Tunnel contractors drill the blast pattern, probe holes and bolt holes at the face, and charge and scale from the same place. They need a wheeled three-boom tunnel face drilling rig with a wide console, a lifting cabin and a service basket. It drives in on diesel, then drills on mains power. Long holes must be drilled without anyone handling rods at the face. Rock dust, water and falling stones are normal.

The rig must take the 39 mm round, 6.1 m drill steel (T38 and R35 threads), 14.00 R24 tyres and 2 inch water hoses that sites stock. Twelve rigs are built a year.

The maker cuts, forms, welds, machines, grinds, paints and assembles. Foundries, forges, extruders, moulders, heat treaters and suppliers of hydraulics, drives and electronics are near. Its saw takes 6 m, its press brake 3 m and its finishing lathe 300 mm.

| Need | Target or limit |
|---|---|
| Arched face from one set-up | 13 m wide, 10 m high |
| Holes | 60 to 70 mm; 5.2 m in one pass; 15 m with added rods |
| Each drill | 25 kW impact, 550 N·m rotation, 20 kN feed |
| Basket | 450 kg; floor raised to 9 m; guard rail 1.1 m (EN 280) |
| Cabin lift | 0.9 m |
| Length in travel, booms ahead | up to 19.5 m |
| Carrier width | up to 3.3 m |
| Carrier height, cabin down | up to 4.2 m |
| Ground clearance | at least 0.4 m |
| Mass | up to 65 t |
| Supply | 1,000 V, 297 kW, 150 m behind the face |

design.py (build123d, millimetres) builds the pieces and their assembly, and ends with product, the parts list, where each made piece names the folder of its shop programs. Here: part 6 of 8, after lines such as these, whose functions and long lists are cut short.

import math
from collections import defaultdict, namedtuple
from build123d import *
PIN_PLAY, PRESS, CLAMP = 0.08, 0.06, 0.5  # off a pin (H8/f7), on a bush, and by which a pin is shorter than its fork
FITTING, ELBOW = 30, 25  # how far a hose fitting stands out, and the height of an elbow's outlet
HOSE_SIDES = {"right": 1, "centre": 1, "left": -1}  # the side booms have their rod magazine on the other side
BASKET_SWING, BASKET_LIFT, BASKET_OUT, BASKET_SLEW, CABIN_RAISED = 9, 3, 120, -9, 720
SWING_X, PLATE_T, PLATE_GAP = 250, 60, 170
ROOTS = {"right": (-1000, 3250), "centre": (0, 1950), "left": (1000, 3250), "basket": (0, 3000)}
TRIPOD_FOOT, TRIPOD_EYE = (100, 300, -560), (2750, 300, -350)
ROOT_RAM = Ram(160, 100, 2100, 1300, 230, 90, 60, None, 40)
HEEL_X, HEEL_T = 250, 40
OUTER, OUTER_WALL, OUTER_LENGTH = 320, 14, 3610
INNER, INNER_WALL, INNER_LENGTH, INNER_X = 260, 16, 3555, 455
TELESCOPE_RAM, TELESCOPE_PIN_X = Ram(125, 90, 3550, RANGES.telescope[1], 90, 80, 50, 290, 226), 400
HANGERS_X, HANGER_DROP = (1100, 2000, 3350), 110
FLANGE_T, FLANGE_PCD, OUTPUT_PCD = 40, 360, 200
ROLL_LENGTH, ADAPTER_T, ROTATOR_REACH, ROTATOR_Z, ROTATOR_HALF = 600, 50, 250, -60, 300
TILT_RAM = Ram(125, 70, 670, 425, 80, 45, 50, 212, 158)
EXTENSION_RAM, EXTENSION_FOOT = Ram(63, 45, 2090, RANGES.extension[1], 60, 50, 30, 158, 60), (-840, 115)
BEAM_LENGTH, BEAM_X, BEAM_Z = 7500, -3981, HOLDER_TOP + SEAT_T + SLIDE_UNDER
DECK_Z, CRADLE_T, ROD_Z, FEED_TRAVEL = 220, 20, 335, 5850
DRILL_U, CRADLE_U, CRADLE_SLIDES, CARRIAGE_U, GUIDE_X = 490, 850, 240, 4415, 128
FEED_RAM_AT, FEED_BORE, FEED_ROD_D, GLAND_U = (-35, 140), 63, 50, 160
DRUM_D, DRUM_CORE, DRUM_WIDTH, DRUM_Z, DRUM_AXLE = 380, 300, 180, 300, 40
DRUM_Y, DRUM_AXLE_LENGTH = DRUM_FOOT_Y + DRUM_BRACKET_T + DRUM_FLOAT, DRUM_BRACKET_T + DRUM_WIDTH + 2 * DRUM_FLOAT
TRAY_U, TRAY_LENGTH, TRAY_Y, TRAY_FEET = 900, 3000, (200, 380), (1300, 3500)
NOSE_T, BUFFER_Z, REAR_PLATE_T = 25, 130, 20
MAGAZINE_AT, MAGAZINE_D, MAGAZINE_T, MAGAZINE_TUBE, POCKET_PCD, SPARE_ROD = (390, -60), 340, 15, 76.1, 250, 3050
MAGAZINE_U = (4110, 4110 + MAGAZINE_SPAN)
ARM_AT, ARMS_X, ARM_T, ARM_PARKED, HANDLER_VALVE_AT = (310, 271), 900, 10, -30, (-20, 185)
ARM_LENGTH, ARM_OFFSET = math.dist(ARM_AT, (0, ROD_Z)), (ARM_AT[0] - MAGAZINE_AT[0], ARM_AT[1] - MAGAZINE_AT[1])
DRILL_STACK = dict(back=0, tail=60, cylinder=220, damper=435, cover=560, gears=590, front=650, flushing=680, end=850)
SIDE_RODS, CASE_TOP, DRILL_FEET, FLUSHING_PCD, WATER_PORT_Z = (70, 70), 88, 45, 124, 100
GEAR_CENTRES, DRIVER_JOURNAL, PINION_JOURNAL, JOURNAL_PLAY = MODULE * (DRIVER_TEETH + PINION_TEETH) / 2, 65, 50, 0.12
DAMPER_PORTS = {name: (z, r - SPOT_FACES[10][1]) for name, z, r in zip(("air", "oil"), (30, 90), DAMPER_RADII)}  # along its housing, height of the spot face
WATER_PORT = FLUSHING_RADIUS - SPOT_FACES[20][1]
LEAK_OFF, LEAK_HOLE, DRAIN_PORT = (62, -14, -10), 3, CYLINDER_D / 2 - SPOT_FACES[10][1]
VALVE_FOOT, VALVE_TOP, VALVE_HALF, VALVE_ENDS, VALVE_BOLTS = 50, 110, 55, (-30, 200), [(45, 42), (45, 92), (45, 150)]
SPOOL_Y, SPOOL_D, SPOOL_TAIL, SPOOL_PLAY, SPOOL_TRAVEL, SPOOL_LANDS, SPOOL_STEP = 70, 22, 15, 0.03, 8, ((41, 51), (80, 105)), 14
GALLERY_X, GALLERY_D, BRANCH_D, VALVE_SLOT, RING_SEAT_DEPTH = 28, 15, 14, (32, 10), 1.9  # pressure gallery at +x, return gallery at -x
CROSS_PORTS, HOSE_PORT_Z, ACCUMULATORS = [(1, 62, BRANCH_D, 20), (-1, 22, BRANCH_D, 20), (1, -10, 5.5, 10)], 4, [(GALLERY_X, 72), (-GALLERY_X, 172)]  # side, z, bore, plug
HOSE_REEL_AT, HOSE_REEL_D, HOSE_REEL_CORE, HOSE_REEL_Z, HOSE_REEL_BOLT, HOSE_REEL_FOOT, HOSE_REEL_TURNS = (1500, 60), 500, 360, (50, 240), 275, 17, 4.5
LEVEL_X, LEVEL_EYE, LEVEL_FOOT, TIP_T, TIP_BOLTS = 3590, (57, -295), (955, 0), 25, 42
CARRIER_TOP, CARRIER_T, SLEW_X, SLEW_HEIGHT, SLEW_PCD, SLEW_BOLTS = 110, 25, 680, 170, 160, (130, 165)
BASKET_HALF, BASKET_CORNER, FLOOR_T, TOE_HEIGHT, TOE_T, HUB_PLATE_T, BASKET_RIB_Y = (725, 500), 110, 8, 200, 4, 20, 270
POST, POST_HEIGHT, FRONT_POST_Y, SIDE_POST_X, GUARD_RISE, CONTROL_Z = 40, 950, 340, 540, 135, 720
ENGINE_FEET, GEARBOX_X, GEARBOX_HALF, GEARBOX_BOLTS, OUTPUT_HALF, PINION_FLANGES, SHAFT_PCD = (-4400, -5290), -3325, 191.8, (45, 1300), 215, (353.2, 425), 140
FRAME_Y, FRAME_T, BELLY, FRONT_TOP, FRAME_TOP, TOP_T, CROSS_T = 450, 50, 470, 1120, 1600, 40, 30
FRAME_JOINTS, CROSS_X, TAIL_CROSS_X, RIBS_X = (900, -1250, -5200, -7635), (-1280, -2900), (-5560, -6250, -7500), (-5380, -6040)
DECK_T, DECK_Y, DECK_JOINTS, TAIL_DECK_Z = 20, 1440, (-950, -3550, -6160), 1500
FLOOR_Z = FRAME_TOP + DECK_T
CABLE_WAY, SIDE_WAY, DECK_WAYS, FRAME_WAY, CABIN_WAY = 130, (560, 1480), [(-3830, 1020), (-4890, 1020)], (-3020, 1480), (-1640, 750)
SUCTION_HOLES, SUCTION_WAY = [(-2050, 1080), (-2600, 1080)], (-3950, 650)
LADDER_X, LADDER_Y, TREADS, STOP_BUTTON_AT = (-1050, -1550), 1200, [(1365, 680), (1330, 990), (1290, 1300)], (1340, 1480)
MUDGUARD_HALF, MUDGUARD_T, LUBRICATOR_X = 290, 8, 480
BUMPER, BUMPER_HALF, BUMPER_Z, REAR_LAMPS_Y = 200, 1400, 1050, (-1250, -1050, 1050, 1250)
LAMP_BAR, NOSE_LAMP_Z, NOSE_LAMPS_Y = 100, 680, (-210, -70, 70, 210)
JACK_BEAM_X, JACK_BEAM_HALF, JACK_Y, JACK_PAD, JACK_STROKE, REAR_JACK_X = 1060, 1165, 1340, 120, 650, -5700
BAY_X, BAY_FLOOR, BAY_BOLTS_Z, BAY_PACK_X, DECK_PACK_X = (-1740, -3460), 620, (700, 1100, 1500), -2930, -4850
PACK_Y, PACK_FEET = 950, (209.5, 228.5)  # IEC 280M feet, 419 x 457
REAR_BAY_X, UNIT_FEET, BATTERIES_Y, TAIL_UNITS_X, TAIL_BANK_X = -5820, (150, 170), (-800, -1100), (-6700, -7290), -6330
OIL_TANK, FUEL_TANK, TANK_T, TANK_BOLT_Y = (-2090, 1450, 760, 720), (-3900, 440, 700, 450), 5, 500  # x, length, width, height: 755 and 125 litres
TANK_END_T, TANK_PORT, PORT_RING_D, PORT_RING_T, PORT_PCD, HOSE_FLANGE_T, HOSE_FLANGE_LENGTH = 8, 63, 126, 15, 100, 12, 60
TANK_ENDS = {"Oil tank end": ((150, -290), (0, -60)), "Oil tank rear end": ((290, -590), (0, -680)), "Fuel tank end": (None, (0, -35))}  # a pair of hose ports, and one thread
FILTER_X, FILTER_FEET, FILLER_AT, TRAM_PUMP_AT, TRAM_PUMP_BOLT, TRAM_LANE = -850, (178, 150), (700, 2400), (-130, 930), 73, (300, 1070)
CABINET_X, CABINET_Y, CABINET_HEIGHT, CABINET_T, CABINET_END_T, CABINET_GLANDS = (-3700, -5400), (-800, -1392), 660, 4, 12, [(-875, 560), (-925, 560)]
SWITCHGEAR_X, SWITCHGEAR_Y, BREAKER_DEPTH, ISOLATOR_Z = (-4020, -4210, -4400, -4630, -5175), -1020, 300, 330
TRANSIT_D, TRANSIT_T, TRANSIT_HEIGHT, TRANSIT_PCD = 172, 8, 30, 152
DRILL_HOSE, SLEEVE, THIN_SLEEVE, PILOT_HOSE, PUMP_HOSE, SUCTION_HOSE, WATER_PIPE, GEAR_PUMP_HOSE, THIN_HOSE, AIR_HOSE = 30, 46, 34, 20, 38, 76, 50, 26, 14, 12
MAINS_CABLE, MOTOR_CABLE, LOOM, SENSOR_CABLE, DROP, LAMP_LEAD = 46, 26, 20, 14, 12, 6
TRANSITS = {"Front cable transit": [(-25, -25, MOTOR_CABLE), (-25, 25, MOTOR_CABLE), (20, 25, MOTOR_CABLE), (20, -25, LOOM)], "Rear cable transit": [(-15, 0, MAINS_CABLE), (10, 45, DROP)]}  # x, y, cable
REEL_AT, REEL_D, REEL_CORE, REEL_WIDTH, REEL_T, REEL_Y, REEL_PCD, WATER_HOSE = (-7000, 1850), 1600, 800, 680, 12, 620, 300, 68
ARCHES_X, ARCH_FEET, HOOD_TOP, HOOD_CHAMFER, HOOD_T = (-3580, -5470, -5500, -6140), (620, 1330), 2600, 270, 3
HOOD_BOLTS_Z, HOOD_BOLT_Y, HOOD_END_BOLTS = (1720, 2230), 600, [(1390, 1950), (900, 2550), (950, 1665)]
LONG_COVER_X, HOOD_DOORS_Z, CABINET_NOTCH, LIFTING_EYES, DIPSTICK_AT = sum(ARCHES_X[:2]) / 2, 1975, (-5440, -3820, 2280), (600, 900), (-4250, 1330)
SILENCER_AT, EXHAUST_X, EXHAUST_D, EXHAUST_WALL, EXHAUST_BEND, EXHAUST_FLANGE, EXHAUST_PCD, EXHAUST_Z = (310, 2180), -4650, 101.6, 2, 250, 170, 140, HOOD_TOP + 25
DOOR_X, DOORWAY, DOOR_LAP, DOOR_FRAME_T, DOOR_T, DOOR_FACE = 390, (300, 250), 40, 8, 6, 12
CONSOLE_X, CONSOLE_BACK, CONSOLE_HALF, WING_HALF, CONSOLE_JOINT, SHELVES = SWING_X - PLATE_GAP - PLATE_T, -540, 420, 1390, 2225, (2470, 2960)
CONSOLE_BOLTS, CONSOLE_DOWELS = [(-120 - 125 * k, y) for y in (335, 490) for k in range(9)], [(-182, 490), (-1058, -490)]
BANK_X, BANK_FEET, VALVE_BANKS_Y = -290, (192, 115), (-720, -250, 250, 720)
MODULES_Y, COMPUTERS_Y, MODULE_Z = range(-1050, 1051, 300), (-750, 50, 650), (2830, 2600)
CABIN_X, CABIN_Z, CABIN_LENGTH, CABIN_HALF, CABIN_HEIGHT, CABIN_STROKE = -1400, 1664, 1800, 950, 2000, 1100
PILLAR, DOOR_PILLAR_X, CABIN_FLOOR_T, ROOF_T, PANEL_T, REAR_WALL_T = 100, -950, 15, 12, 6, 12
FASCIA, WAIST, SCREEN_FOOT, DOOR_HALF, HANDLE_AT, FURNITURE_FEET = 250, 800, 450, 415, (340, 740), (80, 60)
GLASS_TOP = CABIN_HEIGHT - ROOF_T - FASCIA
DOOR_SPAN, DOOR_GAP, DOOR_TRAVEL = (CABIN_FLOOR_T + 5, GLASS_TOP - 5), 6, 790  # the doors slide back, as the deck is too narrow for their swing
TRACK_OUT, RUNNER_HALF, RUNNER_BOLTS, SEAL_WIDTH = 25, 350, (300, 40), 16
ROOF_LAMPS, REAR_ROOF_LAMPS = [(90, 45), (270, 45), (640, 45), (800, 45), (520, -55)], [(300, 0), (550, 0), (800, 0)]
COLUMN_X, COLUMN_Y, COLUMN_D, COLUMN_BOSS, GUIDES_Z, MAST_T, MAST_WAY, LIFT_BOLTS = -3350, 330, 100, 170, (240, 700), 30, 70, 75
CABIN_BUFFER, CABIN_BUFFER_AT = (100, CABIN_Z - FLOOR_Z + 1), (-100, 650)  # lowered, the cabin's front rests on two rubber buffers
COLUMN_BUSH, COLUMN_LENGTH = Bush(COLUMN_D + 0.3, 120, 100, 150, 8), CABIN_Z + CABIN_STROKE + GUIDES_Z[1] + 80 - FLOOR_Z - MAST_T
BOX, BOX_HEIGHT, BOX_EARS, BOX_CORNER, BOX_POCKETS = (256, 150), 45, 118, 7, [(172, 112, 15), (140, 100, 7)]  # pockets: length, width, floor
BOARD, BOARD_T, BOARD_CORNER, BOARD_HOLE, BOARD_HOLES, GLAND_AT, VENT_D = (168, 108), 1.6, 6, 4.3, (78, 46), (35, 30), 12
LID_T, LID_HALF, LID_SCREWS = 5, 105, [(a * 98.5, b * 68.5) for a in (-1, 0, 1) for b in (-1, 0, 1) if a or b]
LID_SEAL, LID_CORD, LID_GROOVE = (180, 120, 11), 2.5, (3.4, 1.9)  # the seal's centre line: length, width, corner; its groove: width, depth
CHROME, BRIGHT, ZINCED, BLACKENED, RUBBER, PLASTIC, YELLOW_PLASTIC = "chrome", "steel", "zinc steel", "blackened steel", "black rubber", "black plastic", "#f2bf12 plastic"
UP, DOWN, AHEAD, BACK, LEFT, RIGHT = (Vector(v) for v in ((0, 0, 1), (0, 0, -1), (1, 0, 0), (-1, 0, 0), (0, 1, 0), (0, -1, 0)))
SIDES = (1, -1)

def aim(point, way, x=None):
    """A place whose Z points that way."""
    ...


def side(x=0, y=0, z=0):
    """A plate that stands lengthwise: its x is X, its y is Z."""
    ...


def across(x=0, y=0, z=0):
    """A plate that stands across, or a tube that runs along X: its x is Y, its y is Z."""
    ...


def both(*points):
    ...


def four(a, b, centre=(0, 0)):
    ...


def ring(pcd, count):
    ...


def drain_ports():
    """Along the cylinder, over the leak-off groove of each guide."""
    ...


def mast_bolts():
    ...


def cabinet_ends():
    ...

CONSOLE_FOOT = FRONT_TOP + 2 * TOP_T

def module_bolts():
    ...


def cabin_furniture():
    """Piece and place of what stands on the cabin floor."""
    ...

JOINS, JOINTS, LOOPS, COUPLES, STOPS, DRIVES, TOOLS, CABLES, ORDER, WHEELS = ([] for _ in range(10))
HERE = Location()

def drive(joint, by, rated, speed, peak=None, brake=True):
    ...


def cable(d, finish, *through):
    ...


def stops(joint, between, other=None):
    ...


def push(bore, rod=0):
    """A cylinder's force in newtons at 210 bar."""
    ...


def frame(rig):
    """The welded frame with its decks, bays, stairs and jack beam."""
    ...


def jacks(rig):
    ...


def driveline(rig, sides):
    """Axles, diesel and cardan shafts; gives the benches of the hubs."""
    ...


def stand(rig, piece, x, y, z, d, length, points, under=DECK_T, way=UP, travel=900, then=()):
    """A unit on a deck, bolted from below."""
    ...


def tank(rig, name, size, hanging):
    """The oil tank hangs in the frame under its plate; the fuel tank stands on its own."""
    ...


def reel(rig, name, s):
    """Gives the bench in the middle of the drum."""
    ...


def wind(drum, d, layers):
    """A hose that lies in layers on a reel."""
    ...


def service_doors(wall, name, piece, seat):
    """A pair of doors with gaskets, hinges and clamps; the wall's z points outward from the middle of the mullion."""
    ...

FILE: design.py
def quarter_turn(seat, name, base, lever, travel):
    turn = seat.joint(name, "hinge", UP, (0, 90))
    JOINTS[-1]["holds_by"] = unit = [seat.place(base), turn.place(lever)]
    seat.step(unit, UP, travel)
    stops(turn, unit)


def cabinet(rig):
    """The switch cabinet is sealed: its cables come through transits and glands, and its doors lie on gaskets."""
    welding, floor, face = rig.at(Pos(0, 0, FLOOR_Z)).aside(), FLOOR_Z + CABINET_T, CABINET_Y[1] - DOOR_FRAME_T
    shell = welding.put("Cabinet shell", across())
    ends = welding.put("Cabinet end", *(across(x) for x in cabinet_ends()), way=RIGHT, travel=700, weld=shell)
    front = welding.put("Door frame", side(SWITCHGEAR_X[3], face + DOOR_FRAME_T / 2, CABINET_HEIGHT / 2), way=RIGHT, weld=[shell, *ends])
    for piece, x, way in zip(("Plug M20", "Cable gland"), cabinet_ends(), (AHEAD, BACK)):
        welding.put(piece, *(aim(Vector(x, y, z) + way * (CABINET_END_T / 2), way) for y, z in CABINET_GLANDS), way=way, travel=40)
    rig.fit(welding, "cabinet", UP, 800)
    for piece, x, along in zip(("Motor starter",) * 3 + ("Main breaker", "Transformer"), SWITCHGEAR_X, (-40, -10, 10, -240, 130)):
        stand(rig, piece, x, SWITCHGEAR_Y, floor, 12, 40, [(0, 100), (0, -100)], DECK_T + CABINET_T, [UP * 85, AHEAD * along, RIGHT * 700])
    for piece, (x, y), along in zip(TRANSITS, DECK_WAYS, (-250, 10)):
        way = [UP * 100, RIGHT * 260, AHEAD * along, RIGHT * 400]
        rig.put(piece, Pos(x, -y, floor), way=way)
        rig.put("Bolt M8x25", *(Pos(x + a, b - y, floor + TRANSIT_T) for a, b in ring(TRANSIT_PCD, 4)), way=way)
    wall = rig.at(side(SWITCHGEAR_X[3], face, FLOOR_Z + CABINET_HEIGHT / 2))
    quarter_turn(wall.at(Pos(0, ISOLATOR_Z - CABINET_HEIGHT / 2) * Rot(0, 0, 90)), "main switch", "Isolator base", "Isolator handle", 300)
    service_doors(wall, "cabinet", "Cabinet door", front)


def hood(rig):
    """Arches, ends and covers, and the tail pipe above them."""
    rig.put("Dipstick", Pos(*DIPSTICK_AT, FLOOR_Z), travel=100)
    rig.put("Hood arch", *(across(x) for x in ARCHES_X), travel=1100)
    rig.bolts(12, 40, [(x, s * y, FRAME_TOP) for x in ARCHES_X for y in ARCH_FEET for s in SIDES], DOWN)
    for x, way in ((ARCHES_X[0], 1), (ARCHES_X[3], -1)):
        rig.put("Front hood end" if way > 0 else "Hood end", across(x + way * (DECK_T + HOOD_T) / 2), travel=1100)
        rig.bolts(10, 20, [(x + way * (DECK_T / 2 + HOOD_T), y, z) for y, z in both(*HOOD_END_BOLTS)], AHEAD * way)
    wall = rig.at(across(ARCHES_X[0] + DECK_T / 2, *FILLER_AT))
    wall.put("Filler neck", way=DOWN, travel=70)
    wall.bolts(8, 25, [(y, z, HOOD_T) for y, z in ring(PORT_PCD, 4)], UP)
    for s, piece in zip(SIDES, ("Long hood cover", "Cabinet hood cover")):
        welding, lying, off = rig.aside(), lambda x: aim((x, 0, 0), AHEAD * s, LEFT * s), (UP + LEFT * s).normalized()
        cover = welding.put(piece, lying(LONG_COVER_X))
        welding.put("Harness eye", *(side(LONG_COVER_X + t * LIFTING_EYES[0], s * LIFTING_EYES[1], HOOD_TOP + 35) * Rot(0, 0, 90) for t in SIDES), weld=cover)
        if s > 0:
            wall = welding.at(aim((LONG_COVER_X, DECK_Y, HOOD_DOORS_Z), LEFT, BACK))
            wall.put("Door frame", Pos(0, 0, -HOOD_T - DOOR_FRAME_T / 2), way=DOWN, travel=50, weld=cover)
            service_doors(wall, "hood", "Hood door", cover)
        rig.fit(welding, piece.lower(), [UP * 60, off * 400] if s > 0 else off)
        rig.put("Short hood cover", lying(sum(ARCHES_X[2:]) / 2), way=off)
        rig.bolts(10, 20, [(x, s * DECK_Y, z) for x in ARCHES_X for z in HOOD_BOLTS_Z], LEFT * s)
    rig.bolts(10, 20, [(x, s * HOOD_BOLT_Y, HOOD_TOP) for x in ARCHES_X for s in SIDES], UP)
    outlet = rig.at(Pos(EXHAUST_X, SILENCER_AT[0], EXHAUST_Z))
    outlet.put("Tail pipe")
    outlet.bolts(10, 20, [(x, y, 6) for x, y in ring(EXHAUST_PCD, 4)], UP)


def machinery(rig):
    """Tanks, power packs, cabinet, reels and the hood."""
    tank(rig, "Oil", OIL_TANK, True)
    tank(rig, "Fuel", FUEL_TANK, False)
    for s in SIDES:
        stand(rig, "Power pack", BAY_PACK_X, s * PACK_Y, BAY_FLOOR, 20, 50, four(*PACK_FEET), way=LEFT * s)
        stand(rig, "Lubricator", LUBRICATOR_X, s * (DECK_Y - MUDGUARD_HALF), FRAME_TOP + MUDGUARD_T, 12, 30, both((110, 0)), MUDGUARD_T)
        rig.put("Bay door", side(sum(BAY_X) / 2, s * (DECK_Y + HOOD_T / 2)), way=LEFT * s)
        rig.bolts(10, 20, [(x, s * (DECK_Y + HOOD_T), z) for x in BAY_X for z in BAY_BOLTS_Z], LEFT * s)
        rig.put("Stop button", aim((LADDER_X[0] + 10, s * STOP_BUTTON_AT[0], STOP_BUTTON_AT[1]), AHEAD), way=AHEAD, travel=30)
    stand(rig, "Power pack", DECK_PACK_X, PACK_Y, FLOOR_Z, 20, 50, four(*PACK_FEET))
    stand(rig, "Cooler", REAR_BAY_X, 0, FLOOR_Z, 12, 40, four(80, TANK_BOLT_Y), then=[LEFT, RIGHT])
    stand(rig, "Compressor", REAR_BAY_X, PACK_Y, FLOOR_Z, 12, 40, four(*UNIT_FEET))
    for y in BATTERIES_Y:
        stand(rig, "Battery", REAR_BAY_X, y, FLOOR_Z, 12, 40, both((UNIT_FEET[0], 0)))
    rig.step([reel(rig, "cable reel", -1).place("Trailing cable")], in_place="wound")
    wind(reel(rig, "water reel", 1), WATER_HOSE, 2)
    for piece, x in zip(("Air receiver", "Water booster"), TAIL_UNITS_X):
        stand(rig, piece, x, 0, TAIL_DECK_Z, 12, 40, four(*UNIT_FEET))
    rig.put("Valve bank", Pos(TAIL_BANK_X, 0, TAIL_DECK_Z) * Rot(0, 0, 90), travel=900)
    rig.bolts(12, 40, [(x, y, TAIL_DECK_Z + 20) for x, y in four(*BANK_FEET[::-1], (TAIL_BANK_X, 0))], UP)

    cabinet(rig)
    hood(rig)
    rig.put("Driving lamp", *(aim((JACK_BEAM_X + OUTER / 2 + LAMP_BAR + 6, y, NOSE_LAMP_Z), AHEAD) for y in NOSE_LAMPS_Y), way=AHEAD, travel=30)
    rig.put("Driving lamp", *(aim((FRAME_JOINTS[3] - BUMPER, y, BUMPER_Z), BACK) for y in REAR_LAMPS_Y), way=BACK, travel=30)


def module(rig, y):
    """An input/output module on the back of the console, its glands on top."""
    at = rig.at(aim((CONSOLE_BACK - CROSS_T, y, MODULE_Z[0]), BACK, RIGHT))
    aside, ledge = at.aside(), BOX_POCKETS[0][2]
    aside.put("Module housing")
    aside.put("Cable gland", *(aim((x, BOX[1] / 2, z), LEFT) for x, z in both(GLAND_AT)), way=LEFT, travel=30)
    aside.put("Valve driver board", Pos(0, 0, ledge), travel=60)
    aside.bolts(4, 8, [(a, b, ledge + BOARD_T) for a, b in four(*BOARD_HOLES)], UP, "Cap screw")
    aside.put("Module vent", aim((GLAND_AT[0], -BOX[1] / 2, GLAND_AT[1]), RIGHT), way=RIGHT, travel=30)
    aside.put("Lid seal", Pos(0, 0, BOX_HEIGHT - LID_GROOVE[1] / 2), travel=30)
    aside.put("Module lid", Pos(0, 0, BOX_HEIGHT), travel=30)
    aside.bolts(4, 16, [(a, b, BOX_HEIGHT + LID_T) for a, b in LID_SCREWS], UP, "Cap screw")
    at.fit(aside, f"module at {y}")


def console(rig):
    welding, face = rig.aside(), CONSOLE_X - PLATE_T
    base = welding.put("Console base", Pos(0, 0, CONSOLE_FOOT - TOP_T / 2))
    webs = welding.put("Console web", *(side(0, s * (CONSOLE_HALF - TOP_T / 2)) for s in SIDES), weld=base)
    column = welding.put("Console column", across(face + PLATE_T / 2), way=AHEAD, weld=[base, *webs])
    wing = welding.put("Console wing", across(face + PLATE_T / 2), way=AHEAD, weld=[column, *webs])
    shelf = welding.put("Upper shelf", Pos(0, 0, SHELVES[1] + CROSS_T / 2), way=BACK, travel=600, weld=[wing, *webs])
    parts = [shelf, *webs]
    for s, web in zip(SIDES, webs):
        lower = welding.put("Lower shelf", Pos((face + CONSOLE_BACK) / 2, s * (WING_HALF + CONSOLE_HALF) / 2, SHELVES[0] + CROSS_T / 2), way=BACK, travel=600, weld=[wing, web])
        parts += [lower, welding.put("Wing end", side(0, s * (WING_HALF - 30)), way=LEFT * s, weld=[wing, shelf, lower])]
        welding.put("Ear rib", side(0, s * ROOTS["left"][0]), weld=[wing, shelf])
    welding.put("Console back", across(CONSOLE_BACK - CROSS_T / 2), way=BACK, weld=parts)
    welding.put("Return filter", Pos(FILTER_X, 0, CONSOLE_FOOT), way=BACK, travel=600)
    welding.bolts(12, 35, [(a, b, CONSOLE_FOOT + 15) for a, b in four(*FILTER_FEET, (FILTER_X, 0))], UP)
    top = SHELVES[1] + CROSS_T
    welding.put("Valve bank", *(Pos(BANK_X, y, top) for y in VALVE_BANKS_Y), travel=600)
    welding.bolts(12, 40, [(a, b, top + 20) for y in VALVE_BANKS_Y for a, b in four(*BANK_FEET, (BANK_X, y))], UP)
    for y in MODULES_Y:
        module(welding, y)
    welding.put("Boom computer", *(aim((CONSOLE_BACK - CROSS_T, y, MODULE_Z[1]), BACK, RIGHT) for y in COMPUTERS_Y), way=BACK)
    welding.bolts(8, 65, [(CONSOLE_BACK - CROSS_T - BOX_HEIGHT, y, z) for y, z in module_bolts()], BACK)
    rig.fit(welding, "console", UP, 1500)
    rig.put("Dowel 25x70", *(Pos(x, y, CONSOLE_FOOT - 70) for x, y in CONSOLE_DOWELS), travel=75, press=base)
    feet = [(x, s * y, CONSOLE_FOOT) for x, y in CONSOLE_BOLTS for s in SIDES]
    covered = [p for p in feet if p[0] > CONSOLE_BACK - 150]
    rig.washered(24, 80, covered, UP, then=[BACK * 600, UP * 2200])
    rig.washered(24, 80, [p for p in feet if p not in covered], UP)


def door_tracks(cabin, s, x, seats):
    """The tracks below and above a doorway; gives the door's bench, and those of its runners."""
    door = cabin.joint(f"{'left' if s > 0 else 'right'} door", "slide", BACK, (0, DOOR_TRAVEL))
    runners = []
    for z, t, seat in zip(DOOR_SPAN, SIDES, seats):
        lying = lambda u: aim((u, s * CABIN_HALF, z - t * TRACK_OUT), LEFT * s, BACK * s * t)
        runners.append(door.at(lying(x)))
        unit = [cabin.place("Door track", lying(x - DOOR_TRAVEL / 2)), runners[-1].place("Door runner")]
        cabin.step(unit, LEFT * s, 50)
        JOINS.append([unit[0], seat, "weld"])
    JOINTS[-1]["holds_by"] = unit
    stops(door, unit)
    return door, runners

def cabin_shell(cabin):
    front, rear, flank = -PANEL_T - PILLAR / 2, PILLAR / 2 - CABIN_LENGTH, CABIN_HALF - PANEL_T
    floor = cabin.put("Cabin floor", Pos(0, 0, CABIN_FLOOR_T / 2))
    posts = {(x, s): cabin.put("Cabin pillar", Pos(x, s * (flank - PILLAR / 2), CABIN_FLOOR_T), weld=floor) for x in (front, DOOR_PILLAR_X, rear) for s in SIDES}
    pair, band, low = lambda x: [posts[x, s] for s in SIDES], GLASS_TOP + FASCIA / 2, lambda top: (CABIN_FLOOR_T + top) / 2
    cabin.put("Front panel", across(-PANEL_T / 2, 0, low(SCREEN_FOOT)), way=AHEAD, weld=[floor, *pair(front)])
    wall = cabin.put("Cabin rear wall", across(-CABIN_LENGTH - REAR_WALL_T / 2, 0, low(WAIST)), way=BACK, weld=[floor, *pair(rear)])
    fascias = [cabin.put("Front fascia", across(-PANEL_T / 2, 0, band), way=AHEAD, weld=pair(front)), cabin.put("Rear fascia", across(-CABIN_LENGTH - PANEL_T / 2, 0, band), way=BACK, weld=pair(rear))]
    quarter, door_x, doors = (DOOR_PILLAR_X - 10 - CABIN_LENGTH) / 2, (front + DOOR_PILLAR_X) / 2, {}
    for s in SIDES:
        out, y = LEFT * s, s * (flank + PANEL_T / 2)
        fascias.append(cabin.put("Side fascia", side(-(CABIN_LENGTH + PANEL_T) / 2, y, band), way=out, weld=[posts[x, s] for x in (front, DOOR_PILLAR_X, rear)]))
        cabin.put("Side panel", side(quarter, y, low(WAIST)), way=out, weld=[floor, posts[DOOR_PILLAR_X, s], posts[rear, s]])
        doors[s] = door_tracks(cabin, s, door_x, (floor, fascias[-1]))
    cabin.put("Cabin roof", Pos(40 - CABIN_LENGTH / 2, 0, CABIN_HEIGHT - ROOF_T / 2), weld=fascias)
    x = COLUMN_X - CABIN_X
    plates = cabin.put("Guide plate", *(Pos(x, 0, z) for z in GUIDES_Z), way=BACK, weld=wall)
    cabin.put("Guide gusset", *(side(-CABIN_LENGTH - REAR_WALL_T - 125, s * 170, sum(GUIDES_Z) / 2) for s in SIDES), way=BACK, weld=[wall, *plates])
    bosses = [cabin.put("Column boss", *(Pos(x, s * COLUMN_Y, z) for s in SIDES), way=way, travel=130, weld=guide) for z, guide, way in zip(GUIDES_Z, plates, (DOWN, UP))]
    for z, seats, way in zip(GUIDES_Z, bosses, (DOWN, UP)):
        for s, seat in zip(SIDES, seats):
            cabin.put("Column bush", aim(Vector(x, s * COLUMN_Y, z) + way * 60, way), way=way, travel=110, press=seat)
    cabin.put("Cabin buffer", *(aim((CABIN_BUFFER_AT[0], s * CABIN_BUFFER_AT[1], 0), DOWN) for s in SIDES), way=DOWN, travel=30)
    for piece, a, b in cabin_furniture():
        stand(cabin, piece, a, b, CABIN_FLOOR_T, 12, 35, four(*FURNITURE_FEET), CABIN_FLOOR_T, [UP * 450, AHEAD * (400 - a)] if b or a > -500 else [UP * 450, AHEAD * 1500])
    cabin.put("Windscreen", across(12 - PANEL_T, 0, (SCREEN_FOOT + GLASS_TOP) / 2), way=AHEAD, glue=pair(front))
    pane = (WAIST + GLASS_TOP) / 2
    cabin.put("Rear window", across(-CABIN_LENGTH - 4, 0, pane), way=BACK, glue=pair(rear))
    for s in SIDES:
        cabin.put("Side window", side(quarter + 5, s * (flank + 4), pane), way=LEFT * s, glue=[posts[DOOR_PILLAR_X, s], posts[rear, s]])
        for pillar, t in ((front, 1), (DOOR_PILLAR_X, -1)):
            cabin.put("Door seal", side(door_x + t * (DOOR_HALF - SEAL_WIDTH / 2), s * (flank + (PANEL_T + DOOR_GAP) / 2), sum(DOOR_SPAN) / 2), way=LEFT * s, travel=30, glue=posts[pillar, s])
        (door, runners), skin = doors[s], CABIN_HALF + DOOR_GAP + PANEL_T
        leaf = door.put("Cabin door", side(door_x, s * (skin - PANEL_T / 2)), way=AHEAD, travel=900)
        for runner in runners:
            runner.bolts(6, 20, [(u, v, DOOR_GAP + PANEL_T + 14) for u, v in both(RUNNER_BOLTS)], UP)
        door.put("Door window", side(door_x, s * (skin + 4), pane - 20), way=LEFT * s, glue=leaf)
        door.put("Door light", side(door_x, s * (skin + 4), (WAIST - 30) / 2), way=LEFT * s, glue=leaf)
        door.put("Door handle", aim((door_x + HANDLE_AT[0], s * skin, HANDLE_AT[1]), LEFT * s, AHEAD), way=LEFT * s, travel=30)
    cabin.put("Work lamp", *(aim((0, y, band + z), AHEAD) for y, z in both(*ROOF_LAMPS)), way=AHEAD, travel=100)
    cabin.put("Work lamp", *(aim((-CABIN_LENGTH - PANEL_T, y, band + z), BACK) for y, z in both(*REAR_ROOF_LAMPS)), way=BACK, travel=100)


def cabin_lift(rig):
    """The cabin runs on two columns behind it."""
    mast, top = rig.aside(), FLOOR_Z + MAST_T
    foot = mast.put("Mast plate", Pos(0, 0, top - MAST_T / 2))
    mast.put("Column socket", *(Pos(COLUMN_X, s * COLUMN_Y, top + 70) for s in SIDES), weld=foot)
    mast.put("Cabin column", *(Pos(COLUMN_X, s * COLUMN_Y, top + COLUMN_LENGTH - CLAMP) for s in SIDES))
    mast.bolts(24, 80, [(COLUMN_X, s * COLUMN_Y, FLOOR_Z) for s in SIDES], DOWN)
    cabin = rig.joint("cabin lift", "slide", UP, (0, CABIN_STROKE), CABIN_RAISED, Pos(CABIN_X, 0, CABIN_Z)).aside()
    cabin_shell(cabin)
    x = COLUMN_X - CABIN_X
    ram = [cabin.place("Cabin lift barrel", Pos(x, 0, 0)), rig.place("Cabin lift rod", Pos(COLUMN_X, 0, CABIN_Z))]
    cabin.step(ram, DOWN, 1400)
    cabin.bolts(16, 50, [(a, b, GUIDES_Z[0] - MAST_T / 2 - 25) for a, b in four(LIFT_BOLTS, LIFT_BOLTS, (x, 0))], DOWN)
    mast.fit(cabin, "cabin", UP, 2000)
    mast.bolts(20, 60, [(COLUMN_X, 0, FLOOR_Z)], DOWN)
    for s in SIDES:
        mast.cap(COLUMN_D, (COLUMN_X, s * COLUMN_Y, top + COLUMN_LENGTH - CLAMP), UP)
    rig.fit(mast, "cabin and lift", UP, 1100)
    rig.bolts(20, 50, [(a, b, top) for a, b in mast_bolts()], UP)
    drive(cabin, ram, push(100), 80)
    stops(cabin, ram)
    return cabin


def carrier(rig):
    sides = frame(rig)
    hubs = driveline(rig, sides)
    jacks(rig)
    machinery(rig)
    console(rig)
    return cabin_lift(rig), hubs


# ---------------------------------------------------------------- Hoses and cables

BANK_TOP, CHANNEL_Y, TRUNK = SHELVES[1] + CROSS_T + 160, 500, (CONSOLE_BACK - 110, SHELVES[1] + 140)
BANKS = dict(zip(("right", "centre", "basket", "left"), VALVE_BANKS_Y))

# How the slack of each boom hangs: at the console, then the drill hoses, the roll-over sleeve and the rotator sleeve at the head.
# The last three span 6.4, 3.5 and 4.3 m with the telescope out and the head turned away.
SLACK = {
    "right": ([(330, -500, 2450), (520, -740, 2050)],
              [(3850, -2750, 1500), (4200, -3030, 700), (4500, -3270, 210), (4700, -3700, 320), (4600, -3860, 780), (4000, -3600, 1450), (3000, -3250, 2350)],
              [(3650, -2520, 1600), (3690, -2690, 780), (4000, -2890, 510), (4300, -2650, 950), (4380, -2330, 1750)],
              [(3900, -2850, 1350), (4400, -3250, 480), (4950, -3650, 70), (5250, -4030, 320), (5330, -4100, 750), (5100, -3650, 1200)]),
    "centre": ([(170, -510, 1950), (380, -600, 1480), (750, -480, 1600)],
               [(4100, 130, 1100), (4250, 450, 300), (4900, 900, 160), (5650, 1300, 250), (5800, 1350, 750), (5250, 1050, 1200), (5050, 700, 1850), (4750, 200, 2270)],
               [(4050, 40, 1150), (4200, 380, 480), (4600, 760, 620), (4780, 600, 1500)],
               [(4200, -40, 1050), (4750, 300, 300), (5450, 780, 500), (5650, 650, 1450)]),
    "left": ([(330, 500, 2400), (480, 700, 2000)],
             [(4100, 1170, 1800), (4400, 1330, 700), (4200, 1650, 300), (3900, 1680, 1100), (3700, 1600, 2700), (3430, 1480, 3650)],
             [(3950, 1030, 1800), (4100, 880, 1000), (4500, 720, 900), (4680, 650, 1750)],
             [(4100, 1300, 1900), (4450, 1550, 950), (5000, 1780, 620), (5280, 2030, 1050), (5380, 1900, 1750)])}


def leads(*stations):
    """Each station is a bench, a point and perhaps a way; without one the hose sweeps through. A finished lead may stand among them."""
    points = [Vector(s[1]) if isinstance(s, list) else s[0].point(s[1]) for s in stations]
    out = []
    for k, s in enumerate(stations):
        if isinstance(s, list):
            out.append(s)
        elif len(s) > 2:
            out.append(s[0].lead(*s[1:]))
        else:
            before, after = points[k] - points[k - 1], points[k + 1] - points[k]
            out.append([s[0].body, list(points[k]), list((before.normalized() * after.length + after.normalized() * before.length).normalized())])
    return out


def hose(d, *stations, finish=RUBBER):
    cable(d, finish, *leads(*stations))


def strand(core, across_end, sideways, upward):
    """One hose of a bundle that follows the core without twisting; at the far end the bundle lies across_end."""
    out, beside = [], across_end
    for body, point, way in core[::-1]:
        beside = (beside - Vector(way) * beside.dot(Vector(way))).normalized()
        out.append([body, list(Vector(point) + beside * sideways + Vector(way).cross(beside) * upward), way])
    return out[::-1]


def hanging(rig, first, second, points):
    """Slack between two bodies; each carries half of it."""
    return [(rig.at(HERE, (first if 2 * k < len(points) else second).body), p) for k, p in enumerate(points)]


def through(bench, x, y, z, way, reach=30):
    """Straight through a hole in a wall."""
    return [(bench, Vector(x, y, z) + way * (k * reach), way) for k in (-1, 1)]


def over_console(rig, name, x):
    """From a valve bank over the wing of the console, and down between the boom plates."""
    y, s = BANKS[name], math.copysign(1, BANKS[name])
    rise = 420 if x < SWING_X else 520
    return [(rig, (BANK_X, y, BANK_TOP + 30), UP), (rig, ((BANK_X + x) / 2, (y + s * CHANNEL_Y) / 2, BANK_TOP + rise)), (rig, (x, s * CHANNEL_Y, BANK_TOP + 50), DOWN)]


def hangers(boom, places):
    return [(boom, (x + k * 40, 0, -OUTER / 2 - HANGER_DROP), AHEAD) for x in places for k in (-1, 1)]


def root_hoses(boom, barrels, branches, way):
    """From the bundle to the valve block on the inner side of each root cylinder, and on through the heel to the telescope."""
    x, y = ROOT_RAM.floor + 190, 0.6 * ROOT_RAM.bore + 22
    for t, branch in zip(SIDES, branches):
        hose(PILOT_HOSE, *branch, (barrels[t], Vector(x - 30, -t * y / 2, 0) - way * 190), (barrels[t], Vector(x, -t * y, 0) - way * 40, way))
    hose(PILOT_HOSE, (barrels[1], (x - 70, -y, 0), BACK), (boom, (170, 100, -330)), (boom, (160, 40, -130), UP), (boom, (HEEL_X + 10, 20, -20), AHEAD), (boom, (TELESCOPE_PIN_X - 40, 20, -20), AHEAD))


def boom_hoses(rig, name, b):
    s, (at_console, drill_loop, roll_loop, rotator_loop) = HOSE_SIDES[name], SLACK[name]
    y, r, tray = s * (DRUM_Y + DRUM_WIDTH / 2), (DRUM_CORE + DRILL_HOSE) / 2 + 1, 106 + DRILL_HOSE / 2
    start = [*over_console(rig, name, 170 if name == "centre" else 330), *((rig, p) for p in at_console)]
    along = [*start, *([] if name == "centre" else [(b.boom, (640, 0, -720))]), *hangers(b.boom, HANGERS_X)]
    to_feed = [*along, *hanging(rig, b.boom, b.beam, drill_loop), (b.beam, (TRAY_U, y, tray - 460), BACK)]
    core = leads(*to_feed, (b.beam, (TRAY_U - 230, y, tray - 230), UP), (b.beam, (TRAY_U, y, tray), AHEAD), (b.beam, (TRAY_U + TRAY_LENGTH, y, tray), AHEAD), (b.carriage, (CARRIAGE_U, y, DRUM_Z - r), AHEAD),
                 (b.carriage, (CARRIAGE_U + r, y, DRUM_Z), UP), (b.carriage, (CARRIAGE_U, y, DRUM_Z + r), BACK), (b.cradle, (DRILL_U + 1400, y, DRUM_Z + r), BACK))
    beside = lambda sideways, upward, count=None: strand(core, b.beam.way(LEFT * s), sideways, upward)[:count]

    # Six hoses to the drill; they leave the round bundle for a row on the tray and the drum
    x, drill = DRILL_STACK, b.cradle.at(Pos(DRILL_U, 0, ROD_Z))
    elbow, (air, oil) = Vector(x["cylinder"] + HOSE_PORT_Z - FITTING, -VALVE_TOP - ELBOW, 0), (Vector(x["damper"] + along, 0, r + FITTING) for along, r in DAMPER_PORTS.values())
    over = lambda row: (drill, (1050, y * 0.8 + s * row, 230))
    to_drill = lambda d, bundle, row, *end: hose(d, *beside(*bundle)[:len(to_feed) - 1], *beside(row, 0)[len(to_feed) - 1:], *end)
    to_drill(DRILL_HOSE, (-32, 0), -58, (drill, (1020, y / 3, 250)), (drill, (x["flushing"] + WATER_PORT_Z, 0, WATER_PORT + FITTING), DOWN))  # flushing water
    to_drill(DRILL_HOSE, (0, 0), -27, over(-27), (drill, (150, -115, 290), BACK), (drill, (20, -135, 155), DOWN), (drill, elbow + UP * GALLERY_X, AHEAD))  # impact pressure
    to_drill(DRILL_HOSE, (32, 0), 4, over(4), (drill, (130, -155, 330), BACK), (drill, (-30, -165, 140), DOWN), (drill, elbow + DOWN * GALLERY_X, AHEAD))  # impact return
    for bundle, row, back in (((38, -38), 30, 30), ((-38, 38), 51, 60)):  # rotation motor
        to_drill(PILOT_HOSE, bundle, row, over(row), (drill, (x["cover"] + 110 - back, GEAR_CENTRES + s * 30, 150 + back)), (drill, (x["cover"] - back, GEAR_CENTRES, 43), DOWN))
    to_drill(AIR_HOSE, (56, 0), 67.5, over(67.5), (drill, air + (120, s * 40, 130)), (drill, air, DOWN))
    hose(8, (drill, air + UP * 25, BACK + LEFT * 1.5), (drill, (330, 50, 135), BACK), (drill, (100, 20, 150), BACK), (drill, (-110, 0, 70), DOWN), (drill, (-FITTING, 0, 0), AHEAD))
    hose(8, (drill, (x["cylinder"] + VALVE_ENDS[1] + FITTING, -SPOOL_Y, GALLERY_X), AHEAD), (drill, oil + (-20, -85, -10), UP), (drill, oil + (0, -40, 45), LEFT), (drill, oil, DOWN))

    # The leak-off of both piston guides, to the return gallery
    rear, front = (Vector(x["cylinder"] + z, 0, DRAIN_PORT + FITTING) for z in drain_ports())
    tee, gallery = (drill, front + (0, -60, 40), RIGHT + AHEAD * 0.3), Vector(x["cylinder"] + VALVE_ENDS[1] + FITTING, -SPOOL_Y, -GALLERY_X)
    hose(8, (drill, rear, UP), (drill, rear + (60, -15, 45), AHEAD), (drill, front + (-60, -25, 45), AHEAD), tee)
    hose(8, (drill, front, UP), tee, (drill, gallery + (25, -60, 100), DOWN), (drill, gallery + (45, -30, 10), DOWN + LEFT), (drill, gallery, BACK))

    # Sleeves with the hoses and encoder cables of the two rotary units
    flange, block_x, low = INNER_X + INNER_LENGTH + FLANGE_T, ROLL_LENGTH + ADAPTER_T + ROTATOR_REACH + 162, 1 if name == "centre" else -s
    hose(SLEEVE, *beside(0, 41, len(along)), *hanging(rig, b.boom, b.inner, roll_loop), (b.inner, (flange + 280, s * 55, 172), RIGHT * s))
    hose(SLEEVE, *beside(0, -41, len(along)), *hanging(rig, b.boom, b.roll, rotator_loop), (b.roll, (block_x + 8, low * 55, ROTATOR_Z), RIGHT * low), finish=YELLOW_PLASTIC if name == "left" else RUBBER)

    # Feed cylinder and its stroke sensor, at the rear end plate
    for d, corner, z in ((PILOT_HOSE, 38, 80), (SENSOR_CABLE, -38, 240)):
        hose(d, *beside(corner, corner, len(to_feed)), (b.beam, (100, y * 0.4, z - 280)), (b.beam, (-250, y * 0.3, z - 150)), (b.beam, (-REAR_PLATE_T, FEED_RAM_AT[0], z), AHEAD))
    root_hoses(b.boom, b.barrels, [beside(62 * t, -24 * t, len(start)) for t in SIDES], DOWN if name == "centre" else UP)

    # Tilt and extension cylinders, and the rod handler, from the rotator's valve block
    out = LEFT * -low
    port = lambda z: (b.roll, Vector(block_x + 15, 0, ROTATOR_Z + z) + out * 55, out)
    # One hose hangs in a loop beside the yoke, the other runs round the tilt pin: both have slack for the whole feed rotation and tilt
    hose(PILOT_HOSE, port(-50), (b.roll, Vector(block_x, 0, ROTATOR_Z - 280) + out * 340), (b.tilt, Vector(-110, 0, 50) + out * 330), (b.tilt, Vector(TILT_RAM.floor + 60, 0, -190) + out * 290),
         (b.tilt, Vector(TILT_RAM.floor + 190, 0, -0.6 * TILT_RAM.bore - 25) + out * 40, -out))
    hose(PILOT_HOSE, port(50), (b.roll, Vector(block_x + 120, 0, ROTATOR_Z + 80) + out * 360), (b.holder, Vector(30, 0, -80) + out * 360), (b.holder, Vector(-380, 0, -50) + out * 270),
         (b.holder, Vector(EXTENSION_FOOT[0] + 180, 0, -120) + out * 110), (b.holder, (EXTENSION_FOOT[0] + 110, 0, EXTENSION_FOOT[1] - 0.6 * EXTENSION_RAM.bore), UP))
    if b.arms:
        handler_hoses(b, low, (b.roll, (block_x + 15, low * 55, ROTATOR_Z + 60), LEFT * low), (b.roll, (block_x - 250, low * 560, -150)))


def handler_hoses(b, s, *supply):
    """A sleeve with oil and CAN to the handler's valve block, and from there to motors, grippers and clamp."""
    rear, (y, z) = MAGAZINE_U[0] - MAGAZINE_T / 2, (a + c for a, c in zip(MAGAZINE_AT, HANDLER_VALVE_AT))
    outlet, tail = lambda dz: (b.beam, (rear - 40, s * (y + 50), z + dz), LEFT * s), -SPARE_ROD / 2 + 160
    hose(GEAR_PUMP_HOSE, *supply, (b.beam, (rear - 1150, s * 620, -520)), (b.beam, (rear - 1200, s * 520, -60)), (b.beam, (rear - 500, s * y, z), AHEAD), (b.beam, (rear - 110, s * y, z), AHEAD))
    for t, (a, c) in zip(SIDES, (ARM_AT, MAGAZINE_AT)):
        hose(THIN_HOSE, outlet(30 * t), (b.beam, (rear - 70, s * (y + 130), (z + c) / 2), UP * t), (b.beam, (rear - 90, s * (a + 43), c), RIGHT * s))
    hose(THIN_HOSE, outlet(0), (b.beam, (rear + 10, s * (y + 200), z + 110), AHEAD + UP), (b.arms, (tail + 60, s * 150, 0), AHEAD), (b.arms, (tail + 250, s * 48, 0), AHEAD), (b.arms, (-ARMS_X - 120, s * 10, 52), AHEAD),
         (b.arms, (-ARMS_X, 0, 75), AHEAD), (b.arms, (-ARMS_X + 200, s * 10, 48), AHEAD), (b.arms, (ARMS_X - 150, s * 10, 48), AHEAD), (b.arms, (ARMS_X, s * 110, 75), AHEAD + LEFT * s), (b.arms, (ARMS_X + 25, s * (ARM_LENGTH - 80), 35), DOWN))
    hose(THIN_HOSE, (b.arms, (-ARMS_X + 10, 0, 75), LEFT * s), (b.arms, (-ARMS_X + 25, s * (ARM_LENGTH - 130), 85), LEFT * s), (b.arms, (-ARMS_X + 25, s * (ARM_LENGTH - 80), 35), DOWN))
    hose(THIN_HOSE, (b.beam, (rear - 40, s * (y - 50), z - 30), RIGHT * s), *(p for u in MAGAZINE_U for p in through(b.beam, u, s * 160, 52, AHEAD, 70)),
         (b.beam, (BEAM_LENGTH, s * 215, 150), AHEAD + UP), (b.beam, (BEAM_LENGTH + NOSE_T + 45, s * 220, 290), UP), (b.beam, (BEAM_LENGTH + NOSE_T + 45, s * 120, ROD_Z), RIGHT * s))


def basket_hoses(rig, boom, barrels, drum, tip, level_barrel, level, basket):
    """One bundle runs to the reel's swivel; the reel pays it out to the carrier as the sections run out."""
    (x, z), seat, wall = HOSE_REEL_AT, CARRIER_TOP + CARRIER_T, POST - BASKET_HALF[0]
    start = [*over_console(rig, "basket", 170), (rig, (260, CHANNEL_Y - 10, 2830)), (rig, (700, 380, 2690))]
    core = leads(*start, *hangers(boom, HANGERS_X[:1]), (boom, (x - 150, 150, -250), AHEAD + LEFT * 0.3), (boom, (x, OUTER / 2 + 30, z - 200), UP), (boom, (x, OUTER / 2 + 30, z - 55), UP))
    cable(THIN_SLEEVE, RUBBER, *core)
    quarters, r, near, far = round(4 * HOSE_REEL_TURNS), (HOSE_REEL_CORE + THIN_SLEEVE) / 2 + 1, HOSE_REEL_Z[0] + 23, HOSE_REEL_Z[1] - 23
    spokes = [RIGHT.rotate(Axis.Z, 90 * (k - quarters)) for k in range(quarters + 1)]
    wound = [drum.lead(spoke * r + UP * (far + (near - far) * k / quarters), UP.cross(spoke)) for k, spoke in enumerate(spokes)]
    splitter = Vector(200, 230, -40)
    hose(THIN_SLEEVE, *wound, (boom, (TRIPOD_EYE[0], 255, 265)), (tip, (LEVEL_X - 150, 240, 20), AHEAD + DOWN * 0.2), (level, splitter, AHEAD))
    hose(PILOT_HOSE, (level, splitter, AHEAD), (level, (SLEW_X - 80, 340, seat)), (level, (SLEW_X, 140, seat + 60), RIGHT))
    hose(PILOT_HOSE, (level, splitter, AHEAD), (level_barrel, (TILT_RAM.floor + 190, 250, 0.6 * TILT_RAM.bore + 40)), (level_barrel, (TILT_RAM.floor + 190, 40, 0.6 * TILT_RAM.bore + 25), RIGHT))
    hose(SENSOR_CABLE, (level, splitter, AHEAD), (level, (330, 330, 60), UP), (basket, (-560, 380, -40), UP), (basket, (-560, 380, 100), UP), (basket, (wall + 90, 150, CONTROL_Z - 70), UP))
    root_hoses(boom, barrels, [strand(core, boom.way(LEFT), 0, 28 * t)[:len(start) - 1] + [(rig, (560, 370, 2730 + 22 * t))] for t in SIDES], DOWN)


def oil_lines(rig):
    """Suction from the tank, pressure from each pump unit to the valve banks, and the returns through the filter."""
    window, bank_back = SIDE_WAY[1], BANK_X - 170
    from_tank = lambda k, s: [(rig, (SUCTION_HOLES[k][0], s * y, SUCTION_HOLES[k][1]), LEFT * s) for y in (OIL_TANK[2] / 2 + PORT_RING_T + HOSE_FLANGE_LENGTH, FRAME_Y + 30)]
    to_bank = lambda y, lane, s: [(rig, (BAY_X[0] - 30, s * lane, window), AHEAD), (rig, (BAY_X[0] + 60, s * lane, window), AHEAD), (rig, (-1200, s * (lane - 210), window), AHEAD), (rig, (-1000, s * (lane - 250), 1750), UP),
                                  (rig, (-950, y, BANK_TOP - 300), UP), (rig, (bank_back, y, BANK_TOP - 70), AHEAD)]
    for s, name in zip(SIDES, ("left", "right")):
        pump = lambda x, y, z: (BAY_PACK_X + x, s * (PACK_Y + y), BAY_FLOOR + 280 + z)
        hose(SUCTION_HOSE, *from_tank(0, s), (rig, pump(900, -100, 0), LEFT * s))
        hose(PUMP_HOSE, (rig, pump(690, 0, 130), UP), *to_bank(BANKS[name], 750, s))
    hose(SUCTION_HOSE, *from_tank(1, 1), (rig, (-2850, 650, 1250), BACK + UP * 0.6), *through(rig, BAY_X[1], SUCTION_WAY[1] + 10, window - 20, BACK), (rig, (SUCTION_WAY[0] + 220, SUCTION_WAY[1], window - 60), BACK),
         (rig, (*SUCTION_WAY, FLOOR_Z + 20), UP), (rig, (DECK_PACK_X + 900, PACK_Y - 100, FLOOR_Z + 280), LEFT + UP * 0.25))
    hose(PUMP_HOSE, (rig, (DECK_PACK_X + 900, PACK_Y + 100, FLOOR_Z + 280), LEFT), (rig, (DECK_PACK_X + 900, PACK_Y + 300, FLOOR_Z + 480), UP), (rig, (DECK_PACK_X + 1040, PACK_Y + 300, FLOOR_Z + 620), AHEAD),
         (rig, (DECK_PACK_X + 1180, PACK_Y + 280, FLOOR_Z + 450), DOWN), (rig, (DECK_WAYS[0][0] + 25, DECK_WAYS[0][1] + 25, FLOOR_Z - 10), DOWN + RIGHT * 0.3),
         (rig, (BAY_X[1] - 30, 820, window - 20), AHEAD), (rig, (BAY_X[1] + 60, 820, window - 20), AHEAD), *to_bank(BANKS["basket"], 820, 1)[:3], (rig, (-980, 490, 1800), UP), *to_bank(BANKS["basket"], 820, 1)[4:])
    hose(PUMP_HOSE, (rig, (BANK_X + 120, BANKS["basket"] - 90, BANK_TOP - 20), RIGHT), (rig, (BANK_X + 120, BANKS["centre"] + 90, BANK_TOP - 20), RIGHT))
    for y in VALVE_BANKS_Y:
        beside, bowl = y - math.copysign(55, y), (FILTER_X + (25 if abs(y) > CONSOLE_HALF else -25), math.copysign(65, y), CONSOLE_FOOT + 620)
        hose(PUMP_HOSE, (rig, (bank_back, beside, BANK_TOP - 110), BACK), (rig, (-800, beside, BANK_TOP - 330), DOWN), (rig, (bowl[0], beside / 2, 2300)), (rig, bowl, DOWN))
    for y, z in both(TANK_ENDS["Oil tank end"][0]):
        hose(SUCTION_HOSE, (rig, (FILTER_X - 150, y / 2, FLOOR_Z + z), BACK), (rig, (tank_mouth(1), y, FLOOR_Z + z), BACK))


def tank_mouth(s):
    """Where the hoses meet the oil tank's front or rear flanges."""
    return OIL_TANK[0] + s * (OIL_TANK[1] / 2 - 10 + PORT_RING_T + HOSE_FLANGE_LENGTH)


def diesel_lines(rig, cabin):
    """The diesel's fuel and cooling, and the oil circuit that it drives without the mains."""
    (port_y, port_z), (y, z), (lane_y, lane_z) = TANK_ENDS["Oil tank rear end"][0], TRAM_PUMP_AT, TRAM_LANE
    pump, core, bank = GEARBOX_X - GEARBOX_HALF, REAR_BAY_X + 120, TAIL_BANK_X + 90
    past_gearbox = lambda s: [(rig, (tank_mouth(-1) - k, s * port_y, FLOOR_Z + port_z), BACK) for k in (0, 60)] + [(rig, (GEARBOX_X + k * GEARBOX_HALF, s * 335, FLOOR_Z + port_z), BACK) for k in SIDES]
    to_tail = lambda s, aside: [(rig, (-4000, s * (lane_y + aside), lane_z), BACK), (rig, (-5150, s * (lane_y + aside), lane_z), BACK), *through(rig, TAIL_CROSS_X[0], s * (60 + aside), lane_z + 20, BACK)]
    hose(WATER_PIPE, *past_gearbox(-1), (rig, (pump - 220, y - 60, z), LEFT + BACK * 0.4))
    hose(GEAR_PUMP_HOSE, (rig, (pump - 120, y, z + 55), UP), *to_tail(-1, 0), (rig, (-5950, -100, 1400)), (rig, (-6150, -100, TAIL_DECK_Z + 45), BACK), (rig, (bank, -100, TAIL_DECK_Z + 45), BACK))
    hose(PILOT_HOSE, (rig, (pump - 260, y, z + 55), UP), *to_tail(-1, 30), (rig, (-5680, -90, 1350), UP), (rig, (-5560, -60, 1900), UP), (rig, (core + 10, 0, FLOOR_Z + 420), BACK))
    hose(PUMP_HOSE, *past_gearbox(1), *to_tail(1, 0), (rig, (REAR_BAY_X, 120, FLOOR_Z), UP))
    for d, engine, way, at in ((WATER_PIPE, (-5100, 0, 2130), UP + BACK, (-440, 2340)), (WATER_PIPE, (-5100, -230, 1730), RIGHT + BACK, (-450, 1780)),  # coolant
                               (60, (-5120, 290, 1980), LEFT + BACK * 2, (460, 1900)), (60, (-5100, -260, 1900), RIGHT + BACK, (-460, 2060))):  # charge air
        hose(d, (rig, engine, way), (rig, (core, *at), BACK))
    hose(DROP, (rig, (FUEL_TANK[0] - FUEL_TANK[1] / 2 - 25, 0, FLOOR_Z + 45), BACK), (rig, (ENGINE_FEET[0] + 150, 0, FLOOR_Z + 45), BACK))
    hose(PILOT_HOSE, (rig, (DIPSTICK_AT[0], DIPSTICK_AT[1] - 22, FLOOR_Z + 35), RIGHT), (rig, (DIPSTICK_AT[0] - 20, 700, FLOOR_Z + 35), RIGHT), (rig, (DIPSTICK_AT[0] - 45, 248, FLOOR_Z + 35), RIGHT))
    top, neck = FLOOR_Z + 10 + FUEL_TANK[3] + PORT_RING_T + HOSE_FLANGE_LENGTH, ARCHES_X[0] + DECK_T / 2 - HOSE_FLANGE_LENGTH
    hose(64, (rig, (FUEL_TANK[0], 0, top), UP), (rig, (FUEL_TANK[0], 220, top + 205), LEFT), (rig, (FUEL_TANK[0] + 30, 480, top + 230), LEFT), (rig, (neck, *FILLER_AT), AHEAD))

    # Branches of the side sleeves: to the steering unit and brake pedal, with slack for the cabin's lift, and to the booms' banks
    (way_x, way_y), (side_y, side_z) = CABIN_WAY, SIDE_WAY
    hose(THIN_SLEEVE, (rig, (BAY_X[0] + 30, 40 - side_y, side_z - 5), AHEAD), (rig, (-1250, -560, 1380)), (rig, (-1190, -570, 1100), DOWN), (rig, (-1400, -660, 750)), (rig, (way_x, -way_y, 1100), UP), (rig, (way_x, -way_y, FLOOR_Z), UP),
         *through(cabin, way_x - CABIN_X, -way_y, 20, UP, 40), (cabin, (-430, -560, 160), LEFT + BACK * 0.3), (cabin, (-430, -250, 160), LEFT), (cabin, (-380, -100, 160), LEFT))
    hose(GEAR_PUMP_HOSE, (rig, (BAY_X[0] + 30, side_y - 40, side_z - 5), AHEAD), (rig, (-1250, side_y, side_z - 5), AHEAD), (rig, (-1090, side_y - 20, 1750), UP), (rig, (-900, BANKS["left"] + 55, BANK_TOP - 330), UP), (rig, (BANK_X - 170, BANKS["left"] + 55, BANK_TOP - 110), AHEAD))
    for a, b in zip(VALVE_BANKS_Y, VALVE_BANKS_Y[1:]):
        hose(PILOT_HOSE, (rig, (BANK_X - 120, a + 90, BANK_TOP - 20), LEFT), (rig, (BANK_X - 120, b - 90, BANK_TOP - 20), LEFT))
